City and commuter riders need to warn people ahead without taking a hand off the bar. They want a small thumb-operated bicycle bell that gives a clear note, suits either hand and looks tidy on a plain handlebar. Bicycle makers will fit it on the line and shops will sell it loose, so it must go on with one ordinary screwdriver, without removing grips or levers. It lives outdoors in rain and sun, and gets knocked by bags, bike racks and falls.

We are a bicycle-accessory firm. Between our own shop and regular suppliers we can call on die casting, turning, presswork, injection moulding, cold heading, wire forming, rubber moulding, plating, painting and hand or machine assembly, and we buy standard fasteners.

| Need | Target or limit |
|---|---|
| Yearly volume | 200,000 |
| Handlebars | 22.2 mm grip sections and 25.4 mm centre sections |
| Size on a 22.2 mm bar, also while being rung | 70 x 50 x 60 mm (length, width, height) at most |
| Mass, complete | 40 g at most |
| Loudness | 75 dB(A) or more at 2 m |
| Thumb force for a full ring | 10 N at most |
| Thumb position | can be set all round the bell by hand, to within 5 degrees of where the rider wants it |
| Sideways push that shifts the setting | 3 to 12 N at the thumb part |
| Knock from above or the side | 50 N, nothing breaks |
| Duty | 20,000 rings, outdoors |
| Factory cost, assembled | 1.00 euro at most |

# The design

**What the brief loads**

Three loads matter. The thumb gives up to 10 N, thousands of times. A 50 N knock can land on the bell's rim or on whatever carries the thumb part. And the clamp must hold against the thumb, on two bars that differ by 3.2 mm. Against these stand 40 g and one euro, which leave room for few pieces.

The euro settles the mechanism first. A geared ringer needs a gear train, pivots and a return spring. A hammer lever on a pin needs the pin, its bearings and a torsion spring. I can drop the pivot altogether: a close-wound coil spring stands upright on an arm beside the dome and carries the striker on its top. The thumb tips the striker outward and slips off, and the striker flies back and hits the dome once. One spring is pivot, return and support.

**A dome that nothing may touch**

The rim does the ringing and the crown moves least, so the dome is held only at its centre. I draw it from 1 mm sheet, about 3.1 cm³ of metal. In brass that weighs 26 g, in aluminium 8.4 g. The whole bell comes to 32 g with aluminium and would pass 40 g with brass or steel, so it is 5052-H32, painted thinly.

The diameter is 43 mm. A 48 mm dome would push the length to about 71 mm with the pad pressed, past the 70 mm limit; at 43 mm it is about 66 mm.

A rivet pinches the floor of a shallow dish in the crown against a post. The post's top is free round the rivet's plain neck and stands 0.05 mm proud, so it is squeezed and springs the dome against the head. With 35 mm² of nylon over 6.5 mm at 1,000 MPa, that is about 270 N when new.

**An arm for either hand**

Left and right versions with a fixed arm would add stock and still couldn't be set by the rider, so the arm turns. It belongs to a round base with a sleeve, 9.4 mm in bore, on the 9.1 mm post, captive between the bracket's disc and the dome with 0.25 mm of end play. The sleeve's top is bevelled, so it touches the dome only under the rivet's head, where the dome doesn't ring.

Plain friction would have to come from squeezing the dome stack, and would change with wear. I use clicks instead. Two prongs cut free in the base's plate carry bumps that sit in 60 dimples, 6 degrees apart. Each prong is 8 mm wide, 9 mm long to its bump and about 0.95 mm thick on average: 2,700 x 8 x 0.95³ / (4 x 9³) = 6.4 N/mm. It stays bent by 0.35 mm in a click, which also lifts the base through its end play and stops rattle. The push peaks at about 3.7 N on each prong: 2 x 3.7 x tan 61° x 15.5/29 = 7 N at the striker, counting 11 degrees of friction on the 50 degree flanks.

The base is black acetal, which runs on nylon without grease. Its weak place is the wall under the dome, which takes the arm's bending. It is 1.45 mm thick at its foot, with an R0.8 root. I estimate 48 MPa there under 50 N at the arm's end, against the 65 MPa that acetal bears briefly.

**The flick**

The spring is 1 mm stainless wire, 6 mm outside and 14 mm long. Three turns grip a peg on the arm, four and a half grip one in the striker, and six and a half stay free. Halfway along the grip the pegs are about 4.16 mm, and the coil's bore is 4.0 mm. With all three gauged, the overlap there never falls below 0.06 mm.

The stroke ends at 22 degrees, when the skirt's foot lands on the arm's boss. The turns rock on their outer side, so the coil's axis also stretches by 0.94 mm. At 10.9 N/mm and a 2.5 mm lever that takes 26 N·mm, and bending takes 30 more. Over a lever of about 10 mm, the thumb feels 5 to 6 N. Wire of 1.2 mm on the same mean diameter would double that (1.2⁴ = 2.1) and break the 10 N limit. The worst twist in the wire gives 16 x 56 / (π x 1³) = 285 MPa of shear, or 375 with the coil's curvature (factor 1.31), against some 650 that hard-drawn stainless bears.

At rest the nub stands 1.2 mm off the dome. The striker swings past upright to hit it, and the spring pulls it clear so the dome rings on.

**One band for two bars**

A hinged clamp costs another piece and a pin. A rubber strap would let the bell rock under the thumb. I choose a split band, 11 mm wide and 1.9 mm thick, moulded in one with lugs, disc and post. It must flex, so it is PA6 nylon, conditioned in damp air. The bore is 22.0 mm, so the band already hugs a 22.2 mm bar.

With the screw out, the band springs over the bar. I estimate that it opens by about 21 mm before it yields. With the 2 mm slit that makes about 23 mm, too close to the 22.2 mm section for an estimate to settle; for the 25.4 mm section the bell goes on at the thinner part and slides inward.

On the thick bar the lugs stand wide open and the screw leans. So it runs in slots, and the seats of head and nut fall away by 18 degrees beyond the screw. Before tightening, the seats are a little over 20 mm apart there, so the screw is an M4 x 25 pan head, ISO 7045. Its ISO 4035 thin nut sits in a hexagonal pocket under the base, held down by two crush ribs.

The nylon seats limit the torque to 0.3 N·m, or 0.3 / (0.2 x 0.004) = 375 N. Counted only as a pinch from two sides, that grips with 0.2 x 2 x 375 x 11.1 = 1,670 N·mm. A 10 N thumb, up to 51 mm from the bar's centre with the pad pressed, asks for 510. A 50 N knock on the arm's end, 40 mm out, asks for about 2,000, so the bell may turn on the bar and need setting straight.

**Making and joining**

At this volume steel moulds pay. Base and striker come from plain two-plate moulds, which is why their pegs and grooves have draft and no undercuts. The bracket's mould parts in the middle of the band and needs two slides: one for post, dimples and nut pocket, one for the screw's slot and seat. The dome is blanked, drawn, restruck for the dish, pierced and trimmed. The rivet is cold-headed from aluminium wire, and ribs are rolled on its shank. The spring is wound without hooks. Screw and nut are bought.

Assembly is nearly all straight pushes. The nut goes into its pocket and the screw is started from below. Spring and striker are pressed onto the arm. The base slides over the post, the dome goes on top, and the rivet is pressed home to close the bell.

**Against the brief**

- Bars: the band grips 22.2 mm by calculation, but springing it over that bar has under 1 mm in hand and is to be tested; if it fails, the band must be thinner. The leaning screw on 25.4 mm is to be tested too.
- Fitting: one cross-head screwdriver, with grips and levers left on, provided that the band springs over the bar and the clamp is made to bear a screwdriver's full torque (see below).
- Size: met. 63 mm long at rest and about 66 pressed, 44.6 wide, about 53 high, within 70 x 50 x 60.
- Mass: met, 32 g of 40.
- Loudness: to be tested.
- Thumb force: 5 to 6 N by calculation. Any initial tension in the coil adds to that, so it is to be tested.
- Thumb position: met. Steps of 6 degrees put it within 3, where 5 are allowed, all round.
- Shifting push: about 7 N by calculation; to be tested, since it follows the prongs' preload.
- Knock: open at the striker (see below), otherwise to be tested. The arm's wall has little margin. On the dome's edge, 50 N x 21.5 mm puts about 20 MPa in the post and the rivet's squeeze adds 8, against some 40 at which damp nylon yields; the rivet's hold and the thin sheet round it need the test, and so does the bracket's disc, which a knock on the arm bends.
- 20,000 rings outdoors: to be tested. The wire is stainless and the plastics are black against sunlight. The nut is only zinc-plated, though covered; it has to become stainless.
- Cost: not costed; the sum against 1.00 euro is due before release. The pivotless striker, the two simple moulds, the single screw and the closing rivet serve it.

Some weak spots stay open. The boss is a soft stop: a striker held down with much more than 10 N, past about 40 degrees, leaves a set in the spring. A 50 N knock on the pad can do the same, so the striker needs a hard stop, which isn't in the model yet. Only the coil's grip holds the striker, hence the gauging; the pull it bears must still be measured. The rim clears the base by 0.8 mm, but by about 0.4 mm at the worst stack of tolerances. The screw must not pass 0.5 N·m, or head and nut sink into their seats. An ordinary screwdriver easily passes that, so both need wider, metal-faced seats, and the band must be wider too: at 1 N·m the screw would pull it with 60 MPa. And the nylon under the rivet's head will relax, so ringing after ageing belongs in the tests.

design.py (build123d, millimetres) builds the pieces and their assembly, and ends with product, the parts list, where each made piece names the folder of its shop programs. Its other words: bodies: what moves as one, the first standing still; joins: how the copies of a body hold; joints: a tree, each at 0 in the pose drawn; holds_by: the pair that keeps a setting, or hand, or load; stops: copies that meet at the end of a range; followers: pushed along until they touch; springs: their two ends; order: each copy with the way it comes from, and how far; show: about six seconds of the product at work; stands: false if it is held, hung or bolted down; mounted: what a wall, door or bench holds; flexes: a piece that bends as the hinge; limbs: a latch, tab or flap that bends as part of its piece; yearly: how many are made in a year; spec: the ratings, loads, sizes and flows of such a product; tolerances: datums, sizes and fits that matter, by piece.

FILE: design.py
"""Single-strike bicycle bell: a thumb striker on a coil spring hits the dome from outside."""
from math import cos, radians, tan

from build123d import *


DRAFT, FIT_DRAFT, ROOT_R = 1.5, 0.6, 0.4

# Dome; z = 0 at its rim
DOME_D, DOME_TAPER = 43, 0.1
SHOULDER_Z, SHOULDER_R, CROWN_R = 14.4, 8.5, 60
RIDGE_FOOT_D, RIDGE_FOOT_Z, RIDGE_FOOT_R = 20, 18.5, 2
RIDGE_D, RIDGE_Z, RIDGE_R = 15.4, 19.9, 2
DOME_T, FLOOR_Z, FLOOR_D, FLOOR_R, DOME_HOLE = 1, 17.4, 12.4, 1, 5.8

# Rivet; z = 0 under its head
HEAD_D, HEAD_EDGE, HEAD_H, HEAD_R = 12.2, 1.3, 2.8, 0.5
SHANK_D, SHANK_L, TIP_D, RIVET_L = 5.5, 21, 4.7, 23.5  # the shank as headed
NECK_L = 7.5  # below its plain neck, rolling raises ribs of 5.7 on the shank
NOTCH_Z, NOTCH_D, NOTCH_W = (-12, -16.5), 5.1, 1  # ring grooves part the ribs into barbs, behind which the nylon closes

# Bracket; z = 0 at the bar's centre, the post on the z axis, the lugs toward +x
BORE_D = 22  # 0.2 under the standard 22.2 handlebar; the band flexes to bars of 21.7 to 26
BAR_X, BAND_W, BAND_T, BAND_CROWN, BAND_EDGE_R = -6.8, 11, 1.9, 0.15, 0.6
LUG_W, LUG_ANGLE, LUG_R, SLIT_EDGE_R, SCREW_X = 10.4, 17, 1, 0.4, 9.8
SLIT = 2
DISC_Z, DISC_D, DISC_T, DISC_HUB_T = 24, 34.6, 2.2, 3.6
POST_D, POST_HOLE, POST_CORE = 9.1, 5.45, 5
NIP = 0.05  # round the rivet's neck the post is free; squeezed by so much, it springs the dome against the head
CLICKS, CLICK_R = 60, 15.5  # the dimples nearly touch, so that the bumps don't rest between them
DIMPLE, FLANK, PIP_R, PIP_D = 0.45, 50, 0.6, 2
SEAT_Z, POCKET_AF, SEAT_D = 3.2, 7.2, 8.4  # flat seats for ISO 4035 M4 above the slit and ISO 7045 M4 below it
SEAT_FLAT, SEAT_BEVEL = 1.5, 18  # so far past the screw's axis the seats fall away, square to the screw on thick bars
CRUSH_GAP, CRUSH_R, CRUSH_H = 6.6, 0.5, 16  # two crush ribs hold the nut down while the screw is out
SLOT_W, SLOT_PLAY, SLOT_NUT_PLAY, SLOT_Z = 4.3, 1.2, 0.5, 1.2  # on thick bars the screw leans toward the bar at the slit
SCREW_D, SCREW_L, SCREW_HEAD_D, SCREW_HEAD_H = 4, 25, 8, 3.1  # ISO 7045 M4x25
NUT_AF, NUT_H = 7, 2  # ISO 4035 M4

# Base; z = 0 at its underside, the arm toward +x
BASE_Z, RIM_Z = 12.8, 6.6  # the base above the bar's centre, the dome's rim above the base
BASE_D, BELLY, BELLY_R = 43.4, 2.1, 2.5
BEAD_D, BEAD_Z, BEAD_R = 44.6, 5, 0.8
ARM_L, ARM_W, ARM_H, ARM_BLEND_R, ARM_RAMP, ARM_EDGE_R = 29, 9.2, 4.1, 8, 2, 0.5
BOSS_D, BOSS_TOP_D, BOSS_H = 9.1, 7.6, 6.2  # the boss's bevel has no lip, which would be an undercut
BOSS_BORE = 6.5
PLATE_D, PLATE_T, RECESS_D, RECESS_MOUTH, HOLLOW_D, HOLLOW_H = 39, 1.5, 35.8, 36.4, 10, 2.3
WALL_FOOT_R = 0.8  # the wall under the dome takes the arm's bending at its foot
SLEEVE_D, SLEEVE_BORE, END_PLAY = 12, 9.4, 0.25  # the prongs lift the base by its end play
SLEEVE_BEVEL = 0.5  # the sleeve touches the dome only under the rivet's head, where it doesn't ring
PRONG_ROOT, PRONG_TIP, PRONG_W, PRONG_R, PRONG_SLIT = 6.5, 16.6, 8, 1.5, 1
PRONG_T, PRONG_TIP_T, PRELOAD = 1.1, 0.8, 0.35  # the prongs taper, and stay bent by the preload in a click

# Spring: close-wound, it works by bending; each end is stretched over a peg, and its turns bed into it
SPRING_D, WIRE, SPRING_L, SPRING_Z = 6, 1, 14, 2
PEG_D, GROOVE_D, ARM_GRIP, PAD_GRIP = 4.2, 6.3, 3, 4.5  # the groove's outer wall clears the coil
PEG_BAND, BORE_BAND = 0.04, 0.05  # plus or minus, on the pegs and on the coil's bore

# Striker; z = 0 at the foot of its skirt, the pad toward +x
STRIKER_Z = 6.7
SKIRT_D, SKIRT_H, FOOT_D, FOOT_H = 9.6, 4.1, 8.3, 1.4
FOOT_SLOPE = 4.5  # the foot is lowest on the outer side, where it lands on the boss
PAD_FRONT, PAD_TIP, PAD_W, PAD_H = -5.4, 11.6, 11, 12.9
WEDGE_X, WEDGE_ANGLE, WEDGE_R = 3.4, 29, 10
FRONT_R, TIP_R, SIDE_R, UNDER_R = 2.5, 1.2, 3.2, 1
RIBS, RIB_X, RIB_Z, RIB_PITCH, RIB_H, RIB_R, VALLEY_R = 7, -3.9, 13.5, 2.5, 2.1, 0.7, 0.4  # heights before rounding
NUB_Z, NUB_R, NUB_H = 9.7, 1.1, 1
SKIRT_BORE, CORE_X, CORE_L, CORE_W, CORE_Z = 7.4, 7.5, 4.6, 7, 9.4

CLAMP_ANGLE = 60  # ten clicks from the arm
STRIKE, STROKE = -9, 22  # degrees to the dome and to the boss

RING_R = BORE_D / 2 + BAND_T
ARM_PARTING = ARM_H - ARM_EDGE_R
PLATE_Z = DISC_Z + END_PLAY - BASE_Z
SLEEVE_Z = RIM_Z + FLOOR_Z - DOME_T
POST_H = BASE_Z + SLEEVE_Z + NIP - DISC_Z
HINGE_X, HINGE_Z = (SPRING_D - WIRE) / 2, SPRING_Z + (ARM_GRIP + SPRING_L - PAD_GRIP) / 2
UP = (Align.CENTER, Align.CENTER, Align.MIN)
DOWN = (Align.CENTER, Align.CENTER, Align.MAX)


def slope(length, angle):
    return length * tan(radians(angle))


def round_corners(sketch, *corners):
    for point, radius in corners:
        fillet(sketch.vertices().sort_by_distance(point)[0], radius)


def rim(part, way):
    """The edges round a part's top (way = 1) or underside (way = -1)."""
    side = part.faces().filter_by(lambda face: way * face.normal_at().Z > 0.8)
    return [edge for edge in side.edges() if sum(edge in face.edges() for face in side) == 1]


def dome_body(inset=0):
    """The solid under the dome's outer face, or under a face so much further in."""
    shoulder, foot = (DOME_D / 2 - DOME_TAPER, SHOULDER_Z), (RIDGE_FOOT_D / 2, RIDGE_FOOT_Z)
    ridge, floor = (RIDGE_D / 2, RIDGE_Z), (FLOOR_D / 2, FLOOR_Z)
    with BuildPart() as body:
        with BuildSketch(Plane.XZ) as section:
            with BuildLine():
                Polyline(foot, ridge, floor, (-5, FLOOR_Z), (-5, -5), (DOME_D / 2, -5), (DOME_D / 2, 0), shoulder)
                RadiusArc(shoulder, foot, -CROWN_R)
            make_face()
            round_corners(section, (shoulder, SHOULDER_R), (foot, RIDGE_FOOT_R), (ridge, RIDGE_R), (floor, FLOOR_R))
            offset(amount=-inset, kind=Kind.INTERSECTION)
            Rectangle(DOME_D, DOME_D, align=Align.MIN, mode=Mode.INTERSECT)
        revolve(axis=Axis.Z)
    return body.part


def make_dome():
    with BuildPart() as dome:
        add(dome_body())
        add(dome_body(DOME_T), mode=Mode.SUBTRACT)
        Hole(DOME_HOLE / 2)
    return dome.part


def headed_rivet():
    edge, seat, neck, tip = (HEAD_D / 2, HEAD_EDGE), (HEAD_D / 2, 0), (SHANK_D / 2, 0), TIP_D / 2
    with BuildPart() as rivet:
        with BuildSketch(Plane.XZ) as section:
            with BuildLine():
                Polyline((0, HEAD_H), (0, -RIVET_L), (tip - 0.4, -RIVET_L), (tip, 0.7 - RIVET_L), (tip, -SHANK_L - 1),
                         (SHANK_D / 2, -SHANK_L), neck, seat, edge)
                TangentArc((0, HEAD_H), edge, tangent=(1, 0))
            make_face()
            round_corners(section, (edge, HEAD_R), (seat, HEAD_R), (neck, 0.2))
        revolve(axis=Axis.Z)
    return rivet.part


def make_rivet():
    with BuildPart() as rivet:
        add(headed_rivet())
        with BuildSketch(Plane.XZ):
            with Locations([(SHANK_D / 2, z) for z in NOTCH_Z]):
                Rectangle(SHANK_D - NOTCH_D, NOTCH_W)
        revolve(axis=Axis.Z, mode=Mode.SUBTRACT)
    return rivet.part


def pip(height):
    """A stud with a cone and a round tip at z = 0: the shape of the detent's bumps and dimples."""
    apex, side = (0, PIP_R - PIP_R / cos(radians(FLANK))), PIP_D / 2
    shoulder = apex[1] + slope(side, FLANK)
    with BuildPart() as stud:
        with BuildSketch(Plane.XZ) as section:
            Polygon(apex, (side, shoulder), (side, shoulder + height), (-side, shoulder + height), (-side, shoulder), align=None)
            round_corners(section, (apex, PIP_R))
            Rectangle(side, height, align=Align.MIN, mode=Mode.INTERSECT)
        revolve(axis=Axis.Z)
    return stud.part


def lug_floors():
    """What lies between the head's seat and the nut's: flat toward the bar, bevelled toward the lugs' ends."""
    knee, run = SCREW_X + SEAT_FLAT, LUG_W / 2
    with BuildPart() as floors:
        with BuildSketch(Plane.XZ):
            Polygon((0, 0), (knee + run, 0), (knee + run, SEAT_Z - slope(run, SEAT_BEVEL)), (knee, SEAT_Z), (0, SEAT_Z), align=None)
            mirror(about=Plane.XZ)
        extrude(amount=LUG_W, both=True)
    return floors.part


def nut_pocket():
    """A hexagonal well with two crush ribs, deep enough for the screw's end on the thinnest bar."""
    with BuildPart() as room:
        with BuildSketch():
            with Locations((SCREW_X, 0)):
                RegularPolygon(POCKET_AF / 2 - slope(SEAT_Z, FIT_DRAFT), 6, major_radius=False)
        extrude(amount=DISC_Z, taper=-FIT_DRAFT)
        add(lug_floors(), mode=Mode.SUBTRACT)
        with Locations((SCREW_X, 0, SEAT_Z)), GridLocations(0, CRUSH_GAP + 2 * CRUSH_R, 1, 2):
            Cone(CRUSH_R, CRUSH_R / 2, CRUSH_H, align=UP, mode=Mode.SUBTRACT)
    return room.part


def screw_room():
    """The head's seat in the lower lug, and a slot through both lugs that shortens toward the nut."""
    with BuildPart() as room:
        for z, play in (SLOT_Z, SLOT_PLAY), (SEAT_Z, SLOT_NUT_PLAY):
            with BuildSketch(Plane.XY.offset(z)):
                with Locations((SCREW_X - play / 2, 0)):
                    SlotCenterToCenter(play, SLOT_W)
        loft()
        extrude(room.faces().sort_by(Axis.Z)[0], amount=SLOT_Z + SEAT_Z)
        with BuildPart():
            with Locations((SCREW_X, 0)):
                Cylinder(SEAT_D / 2, 3 * RING_R, align=DOWN)
            add(lug_floors(), mode=Mode.SUBTRACT)
    return room.part


def make_bracket():
    lug_end = SCREW_X + LUG_W / 2
    with BuildPart() as bracket:
        # Lugs and neck, round about the screw and the post; the lower lug slants down to the band
        with BuildSketch():
            SlotCenterPoint((SCREW_X / 2, 0), (SCREW_X, 0), LUG_W)
        extrude(amount=DISC_Z - 1, both=True)
        with BuildSketch(Plane.XZ):
            heel = Vector(BAR_X, 0) + Vector(0, BAND_CROWN - RING_R).rotate(Axis.Z, LUG_ANGLE)
            toe = (lug_end + 1, heel.Y + slope(lug_end + 1 - heel.X, LUG_ANGLE))
            Polygon((heel.X, heel.Y), toe, (lug_end + 1, DISC_Z), (-LUG_W, DISC_Z), (-LUG_W, 0), align=None)
        extrude(amount=LUG_W, both=True, taper=DRAFT, mode=Mode.INTERSECT)
        fillet([edge for edge in rim(bracket, -1) if edge.center().X > 0], LUG_R)
        # Disc with its dimples, and the post
        with BuildSketch(Plane.XZ) as section:
            with Locations((0, DISC_Z)):
                Polygon((0, -DISC_HUB_T), (DISC_D / 2, -DISC_T), (DISC_D / 2, 0), (POST_D / 2, 0),
                        (POST_D / 2 - slope(POST_H, FIT_DRAFT), POST_H), (0, POST_H), align=None)
            round_corners(section, ((POST_D / 2, DISC_Z), ROOT_R))
        revolve(axis=Axis.Z)
        with Locations((0, 0, DISC_Z - DIMPLE)), PolarLocations(CLICK_R, CLICKS):
            add(pip(DIMPLE), mode=Mode.SUBTRACT)
        # The rivet's hole: clear of its neck, tight on its ribs, then a tapered core down to the band
        head_z = DISC_Z + POST_H + DOME_T
        seat_floor = head_z - SHANK_L - 1
        with Locations((0, 0, head_z - NECK_L)):
            Cone(DOME_HOLE / 2, DOME_HOLE / 2 + slope(NECK_L, FIT_DRAFT), NECK_L, align=UP, mode=Mode.SUBTRACT)
        with Locations((0, 0, seat_floor)):
            Cylinder(POST_HOLE / 2, SHANK_L, align=UP, mode=Mode.SUBTRACT)
            Cone(POST_CORE / 2 - slope(seat_floor / 2, FIT_DRAFT), POST_CORE / 2, seat_floor / 2, align=DOWN, mode=Mode.SUBTRACT)
        # Band, crowned from its middle
        with BuildSketch() as band:
            with Locations((BAR_X, 0)):
                side = RING_R - BAND_CROWN
                Polygon((0, -BAND_W / 2), (side, -BAND_W / 2), (RING_R, 0), (side, BAND_W / 2), (0, BAND_W / 2), align=None)
            fillet(band.vertices().group_by(Axis.X)[1], BAND_EDGE_R)
        revolve(axis=Axis((BAR_X, 0, 0), (0, 1, 0)))
        # Bore and slit, with the slit's edges rounded
        with BuildSketch():
            with Locations((BAR_X, 0)):
                mouth = BORE_D / 2 + slope(BAND_W, FIT_DRAFT)
                Polygon((0, -BAND_W), (mouth, -BAND_W), (BORE_D / 2, 0), (mouth, BAND_W), (0, BAND_W), align=None)
        revolve(axis=Axis((BAR_X, 0, 0), (0, 1, 0)), mode=Mode.SUBTRACT)
        with BuildSketch(Plane.YZ):
            mouth = SLIT / 2 + slope(BAND_W, FIT_DRAFT)
            Polygon((0, -SLIT / 2), (BAND_W, -mouth), (BAND_W, mouth), (0, SLIT / 2), align=None)
            mirror(about=Plane.YZ)
        extrude(amount=lug_end + 1, mode=Mode.SUBTRACT)
        lips = bracket.edges().filter_by_position(Axis.Z, -SLIT, SLIT).filter_by_position(Axis.X, 0, lug_end)
        fillet(lips - lips.filter_by(Plane.XZ), SLIT_EDGE_R)
        add([nut_pocket(), screw_room()], mode=Mode.SUBTRACT)
    return bracket.part


def spring_seat(grip, mouth, mouth_d):
    """Room for one end of the spring, from its floor up: a drafted ring groove round a peg with a rounded end."""
    peg_r = PEG_D / 2 - slope(grip, FIT_DRAFT)
    root, tip = (peg_r, grip), (0, grip + peg_r)
    with BuildPart() as seat:
        with BuildSketch(Plane.XZ):
            with BuildLine():
                Polyline(tip, (0, mouth + 1), (mouth_d / 2, mouth + 1), (mouth_d / 2, mouth), (GROOVE_D / 2, 0), (PEG_D / 2, 0), root)
                TangentArc(root, tip, tangent=(0, 1))
            make_face()
        revolve(axis=Axis.Z)
    return seat.part


def above_arm(reach):
    """The room outside the bead and above the arm's top, which sweeps down from the bead."""
    start, end = (BEAD_D / 2 + 0.1, BEAD_Z), (BEAD_D / 2 + ARM_RAMP, ARM_H)
    with BuildPart() as room:
        with BuildSketch(Plane.XZ):
            with BuildLine():
                Polyline(end, (reach, ARM_H), (reach, RIM_Z), (start[0], RIM_Z), start)
                TangentArc(end, start, tangent=(-1, 0))
            make_face()
        revolve(axis=Axis.Z)
    return room.part


def base_recess():
    """The room in the base for the disc and the post."""
    mouth = (SLEEVE_BORE / 2, PLATE_Z)
    with BuildPart() as room:
        with BuildSketch(Plane.XZ) as section:
            Polygon((0, 0), (RECESS_MOUTH / 2, 0), (RECESS_D / 2, PLATE_Z), mouth,
                    (SLEEVE_BORE / 2 - slope(POST_H, FIT_DRAFT), SLEEVE_Z), (0, SLEEVE_Z), align=None)
            round_corners(section, (mouth, ROOT_R))
        revolve(axis=Axis.Z)
    return room.part


def make_base():
    with BuildPart() as base:
        # Edge and arm, with their rounded underside
        with BuildSketch() as plan:
            Circle(BASE_D / 2)
            SlotCenterPoint((ARM_L / 2, 0), (ARM_L, 0), ARM_W)
            fillet(plan.vertices().filter_by_position(Axis.X, 0, BASE_D / 2), ARM_BLEND_R)
        extrude(amount=BEAD_Z)
        draft(base.faces().filter_by(Plane.XY, reverse=True), Plane.XY.offset(ARM_PARTING), -DRAFT)
        chamfer(base.edges().group_by(Axis.Z)[0], BELLY)
        fillet(base.edges().group_by(Axis.Z)[0], BELLY_R)
        add(above_arm(ARM_L + ARM_W), mode=Mode.SUBTRACT)
        fillet([edge for edge in rim(base, 1) if edge.center().X > BASE_D / 2], ARM_EDGE_R)
        # Bead, plate and sleeve
        with BuildSketch(Plane.XZ) as section:
            under, over = (BEAD_D / 2 - BEAD_R, BEAD_Z - BEAD_R), (BEAD_D / 2 - BEAD_R, BEAD_Z + BEAD_R)
            root, foot = (SLEEVE_D / 2, PLATE_Z + PLATE_T), (PLATE_D / 2, BEAD_Z + BEAD_R)
            with BuildLine():
                Polyline(under, (0, under[1]), (0, SLEEVE_Z), (SLEEVE_D / 2 - slope(POST_H, FIT_DRAFT), SLEEVE_Z), root,
                         (PLATE_D / 2 - slope(root[1] - foot[1], DRAFT), root[1]), foot, over)
                ThreePointArc(over, (BEAD_D / 2, BEAD_Z), under)
            make_face()
            round_corners(section, (root, ROOT_R), (foot, WALL_FOOT_R))
        revolve(axis=Axis.Z)
        chamfer(base.edges().group_by(Axis.Z)[-1], SLEEVE_BEVEL)
        add(base_recess(), mode=Mode.SUBTRACT)
        # Boss for the spring
        with BuildSketch(Plane.XZ):
            with Locations((ARM_L, 0)):
                Polygon((0, ARM_PARTING), (BOSS_D / 2, ARM_PARTING), (BOSS_D / 2 - slope(BEAD_Z - ARM_PARTING, DRAFT), BEAD_Z),
                        (BOSS_TOP_D / 2, BOSS_H), (0, BOSS_H), align=None)
        revolve(axis=Axis((ARM_L, 0, 0), (0, 0, 1)))
        with Locations((ARM_L, 0, SPRING_Z)):
            add(spring_seat(ARM_GRIP, BOSS_H - SPRING_Z, BOSS_BORE), mode=Mode.SUBTRACT)
        # The arm is cored from below
        with BuildSketch():
            with Locations((RECESS_MOUTH / 2, 0)):
                Circle(HOLLOW_D / 2)
        extrude(amount=HOLLOW_H, taper=DRAFT, mode=Mode.SUBTRACT)
        # Two prongs, each with a bump that clicks into the dimples
        with BuildSketch(Plane.XY.offset(PLATE_Z)):
            RectangleRounded(2 * (PRONG_TIP + PRONG_SLIT), PRONG_W + 2 * PRONG_SLIT, PRONG_R + PRONG_SLIT)
            RectangleRounded(2 * PRONG_TIP, PRONG_W, PRONG_R, mode=Mode.SUBTRACT)
            Rectangle(2 * PRONG_ROOT, BASE_D, mode=Mode.SUBTRACT)
        extrude(amount=PLATE_T, mode=Mode.SUBTRACT)
        with BuildSketch(Plane.XZ):
            with Locations((0, PLATE_Z)):
                Polygon((PRONG_ROOT, 0), (PRONG_TIP, 0), (PRONG_TIP, PLATE_T - PRONG_TIP_T), (PRONG_ROOT, PLATE_T - PRONG_T), align=None)
            mirror(about=Plane.YZ)
        extrude(amount=PRONG_W / 2, both=True, mode=Mode.SUBTRACT)
        reach = END_PLAY + DIMPLE + PRELOAD
        with Locations((0, 0, PLATE_Z - reach)), PolarLocations(CLICK_R, 2):
            add(pip(reach + PLATE_T))
    return base.part


def make_spring():
    with BuildPart() as spring:
        Cylinder(SPRING_D / 2, SPRING_L, align=UP)
        Hole(SPRING_D / 2 - WIRE)
    return spring.part


def make_striker():
    with BuildPart() as striker:
        # Pad: a wedge, widest at the nub's level
        with BuildSketch(Plane.XY.offset(NUB_Z)) as plan:
            with Locations(((PAD_FRONT + PAD_TIP) / 2, 0)):
                Rectangle(PAD_TIP - PAD_FRONT, PAD_W)
            fillet(plan.vertices().group_by(Axis.X)[0], FRONT_R)
            fillet(plan.vertices().group_by(Axis.X)[-1], TIP_R)
        extrude(amount=NUB_Z, both=True, taper=DRAFT)
        with BuildSketch(Plane.XZ) as side:
            knee, reach = (WEDGE_X, SKIRT_H), PAD_TIP + 1
            Polygon((-reach, 0), (reach, 0), (reach, SKIRT_H + slope(reach - WEDGE_X, WEDGE_ANGLE)), knee, (-reach, SKIRT_H), align=None)
            round_corners(side, (knee, WEDGE_R))
        extrude(amount=PAD_W, both=True, mode=Mode.SUBTRACT)
        fillet(rim(striker, -1), UNDER_R)
        # Ribs, rounded off at both sides
        with BuildSketch(Plane.XZ) as ribs:
            wave = [(RIB_X + k * RIB_PITCH / 2, RIB_Z - RIB_H * (k % 2)) for k in range(2 * RIBS)]
            Polygon((PAD_FRONT - 1, NUB_Z), (PAD_FRONT - 1, 0), (wave[-1][0], 0), *wave[::-1], align=None)
            round_corners(ribs, *[(point, VALLEY_R if k % 2 else RIB_R) for k, point in enumerate(wave[:-1])])
        extrude(amount=PAD_W, both=True, mode=Mode.INTERSECT)
        with BuildSketch(Plane.YZ):
            RectangleRounded(PAD_W + 0.2, 2 * PAD_H + 0.1, SIDE_R)
        extrude(amount=2 * PAD_TIP, both=True, mode=Mode.INTERSECT)
        with Locations((PAD_FRONT - NUB_H + NUB_R, 0, NUB_Z)):
            Sphere(NUB_R)
        # Skirt, with its bevelled and sloping foot
        with BuildSketch(Plane.XZ):
            knee = (SKIRT_D / 2 - slope(NUB_Z - SKIRT_H, DRAFT), FOOT_H)
            Polygon((0, 0), (FOOT_D / 2, 0), knee, (SKIRT_D / 2, SKIRT_H + 2), (0, SKIRT_H + 2), align=None)
        revolve(axis=Axis.Z)
        split(bisect_by=Plane((FOOT_D / 2, 0, 0)).rotated((0, FOOT_SLOPE, 0)))
        floor = SPRING_Z + SPRING_L - STRIKER_Z
        with Locations(Location((0, 0, floor), (180, 0, 0))):
            add(spring_seat(PAD_GRIP, floor, SKIRT_BORE), mode=Mode.SUBTRACT)
        # The wedge is cored from below
        with BuildSketch():
            with Locations((CORE_X, 0)):
                RectangleRounded(CORE_L, CORE_W, TIP_R)
        extrude(amount=CORE_Z, taper=DRAFT, mode=Mode.SUBTRACT)
    return striker.part


def make_clamp_screw():
    with BuildPart() as screw:
        Cylinder(SCREW_HEAD_D / 2, SCREW_HEAD_H, align=UP)
        fillet(screw.edges().group_by(Axis.Z)[-1], 1.7)
        with Locations((0, 0, SCREW_HEAD_H)), PolarLocations(0, 2, angular_range=180):
            Box(4.4, 1, 2, align=DOWN, mode=Mode.SUBTRACT)
        Cylinder(SCREW_D / 2, SCREW_L, align=DOWN)
    return screw.part


def make_nut():
    with BuildPart() as nut:
        with BuildSketch():
            RegularPolygon(NUT_AF / 2, 6, major_radius=False)
        extrude(amount=NUT_H)
        Hole(SCREW_D / 2)
    return nut.part

BASE_AT = RING_R + BASE_Z
DOME_AT = BASE_AT + RIM_Z
PRONGS = {"front prong": 1, "back prong": -1}
clamp = Location((0, 0, RING_R), (0, 0, CLAMP_ANGLE))

if __name__ == "__main__":
    assembly = Compound(children=[
        clamp * make_bracket(),  # Bracket-1
        clamp * Location((SCREW_X, 0, SEAT_Z)) * make_nut(),  # Nut-1
        clamp * Location((SCREW_X, 0, -SEAT_Z), (180, 0, 0)) * make_clamp_screw(),  # Clamp screw-1
        Location((0, 0, BASE_AT)) * make_base(),  # Base-1
        Location((ARM_L, 0, BASE_AT + SPRING_Z)) * make_spring(),  # Spring-1
        Location((ARM_L, 0, BASE_AT + STRIKER_Z)) * make_striker(),  # Striker-1
        Location((0, 0, DOME_AT)) * make_dome(),  # Dome-1
        Location((0, 0, DOME_AT + FLOOR_Z)) * make_rivet(),  # Rivet-1
    ])

product = {
    "name": "Bicycle bell",
    "yearly": 200000,
    "pieces": {
        "Bracket": {"folder": "bracket", "material": "PA6", "finish": "black plastic"},  # conditioned in damp air, so that the band is supple
        "Base": {"folder": "base", "material": "acetal (POM)", "finish": "black plastic"},  # a UV-stabilised grade
        "Spring": {"folder": "spring", "material": "stainless spring steel 301", "finish": "blackened steel"},
        "Striker": {"folder": "striker", "material": "acetal (POM)", "finish": "black plastic"},  # a UV-stabilised grade
        "Dome": {"folder": "dome", "material": "aluminium 5052-H32", "finish": "gloss black paint"},
        "Rivet": {"folder": "rivet", "material": "aluminium 5052-H32", "finish": "polished aluminium"},  # 5052 rivet wire
        "Clamp screw": {"bought": "ISO7045 M4x25", "finish": "blackened steel", "material": "stainless steel 304"},  # tightened to 0.3 N m, 0.5 at the most
        "Nut": {"bought": "ISO4035 M4"},
    },
    "bodies": {"bracket": ["Bracket-1", "Nut-1", "Clamp screw-1", "Dome-1", "Rivet-1"], "base": ["Base-1", "Spring-1"], "striker": ["Striker-1"]},
    "joins": [["Rivet-1", "Bracket-1", "press"], ["Nut-1", "Bracket-1", "press"], ["Spring-1", "Base-1", "press"], ["Spring-1", "Striker-1", "press"]],
    "joints": [
        {"name": "swivel", "type": "hinge", "on": "bracket", "moves": "base", "at": [0, 0, BASE_AT + PLATE_Z], "axis": [0, 0, 1],
         "holds_by": ["Base-1", "Bracket-1"]},
        {"name": "flick", "type": "hinge", "on": "base", "moves": "striker", "axis": [0, 1, 0], "range": [STRIKE, STROKE], "flexes": "Spring-1",
         "at": [ARM_L + HINGE_X, 0, BASE_AT + HINGE_Z]},
    ],
    # The boss is a soft stop: pressed on, the skirt levers the spring further open until the thumb slips off
    "stops": [{"joint": "flick", "at": STRIKE, "between": ["Striker-1", "Dome-1"]},
              {"joint": "flick", "at": STROKE, "between": ["Striker-1", "Base-1"]}],
    "limbs": [{"name": name, "of": "Base-1", "axis": [0, -way, 0], "range": [0, 5.4],
               "at": [way * PRONG_ROOT, 0, BASE_AT + PLATE_Z + PLATE_T - PRONG_T / 2],
               "box": sorted([[way * PRONG_ROOT, -way * (PRONG_W / 2 + 0.2), PLATE_Z - 1.4],
                              [way * (PRONG_TIP + 0.1), way * (PRONG_W / 2 + 0.2), PLATE_Z + 2]])} for name, way in PRONGS.items()],
    "followers": [{"joint": name, "between": [name, "Bracket-1"], "toward": -1} for name in PRONGS],
    "springs": [{"copy": "Spring-1", "from": ["base", [ARM_L, 0, BASE_AT + SPRING_Z]], "to": ["striker", [ARM_L, 0, BASE_AT + SPRING_Z + SPRING_L]]}],
    "order": [
        {"put": ["Bracket-1"]},
        {"put": ["Nut-1"], "from": [0, 0, 1], "travel": 40},
        {"put": ["Clamp screw-1"], "from": [0, 0, -1], "travel": 35},
        {"group": "arm", "steps": [
            {"put": ["Base-1"]},
            {"put": ["Spring-1"], "from": [0, 0, 1], "travel": 15},
            {"put": ["Striker-1"], "from": [0, 0, 1], "travel": 20}]},
        {"put": ["@arm"], "from": [0, 0, 1], "travel": 30},
        {"put": ["Dome-1"], "from": [0, 0, 1], "travel": 25},
        {"put": ["Rivet-1"], "from": [0, 0, 1], "travel": 25},
    ],
    "show": [
        {"move": {"flick": STROKE}, "seconds": 0.9}, {"move": {"flick": STRIKE}, "seconds": 0.15}, {"move": {"flick": 0}, "seconds": 0.3},
        {"move": {"swivel": -90}, "seconds": 1.5},
        {"move": {"flick": STROKE}, "seconds": 0.9}, {"move": {"flick": STRIKE}, "seconds": 0.15}, {"move": {"flick": 0}, "seconds": 0.3},
        {"move": {"swivel": 0}, "seconds": 1.5},
    ],
    "spec": {"size": [64, 45, 54], "grams": 32, "loads": [  # the flick, a knock on the arm, a knock on the dome
        {"joint": "flick", "newtons": 10},
        {"on": "Base-1", "newtons": 60, "way": [0, 0, -1], "at": [ARM_L + BOSS_TOP_D / 2, 0, BASE_AT + BOSS_H]},
        {"on": "Dome-1", "newtons": 100, "way": [0, 1, 0], "at": [0, -DOME_D / 2, DOME_AT + 10]}]},
    # The coil's grip on the pegs is all that holds the striker, so its bore and both pegs are gauged
    "tolerances": {
        "Spring": {"features": [{"at": [SPRING_D / 2 - WIRE, 0, SPRING_L / 2], "size": [-BORE_BAND, BORE_BAND]}]},
        "Base": {"features": [{"at": [ARM_L + PEG_D / 2, 0, SPRING_Z + ARM_GRIP / 2], "size": [-PEG_BAND, PEG_BAND]}]},
        "Striker": {"features": [{"at": [PEG_D / 2, 0, SPRING_Z + SPRING_L - STRIKER_Z - PAD_GRIP / 2], "size": [-PEG_BAND, PEG_BAND]}]}},
    "stands": False,
    "mounted": ["Bracket-1"],  # on the handlebar
}
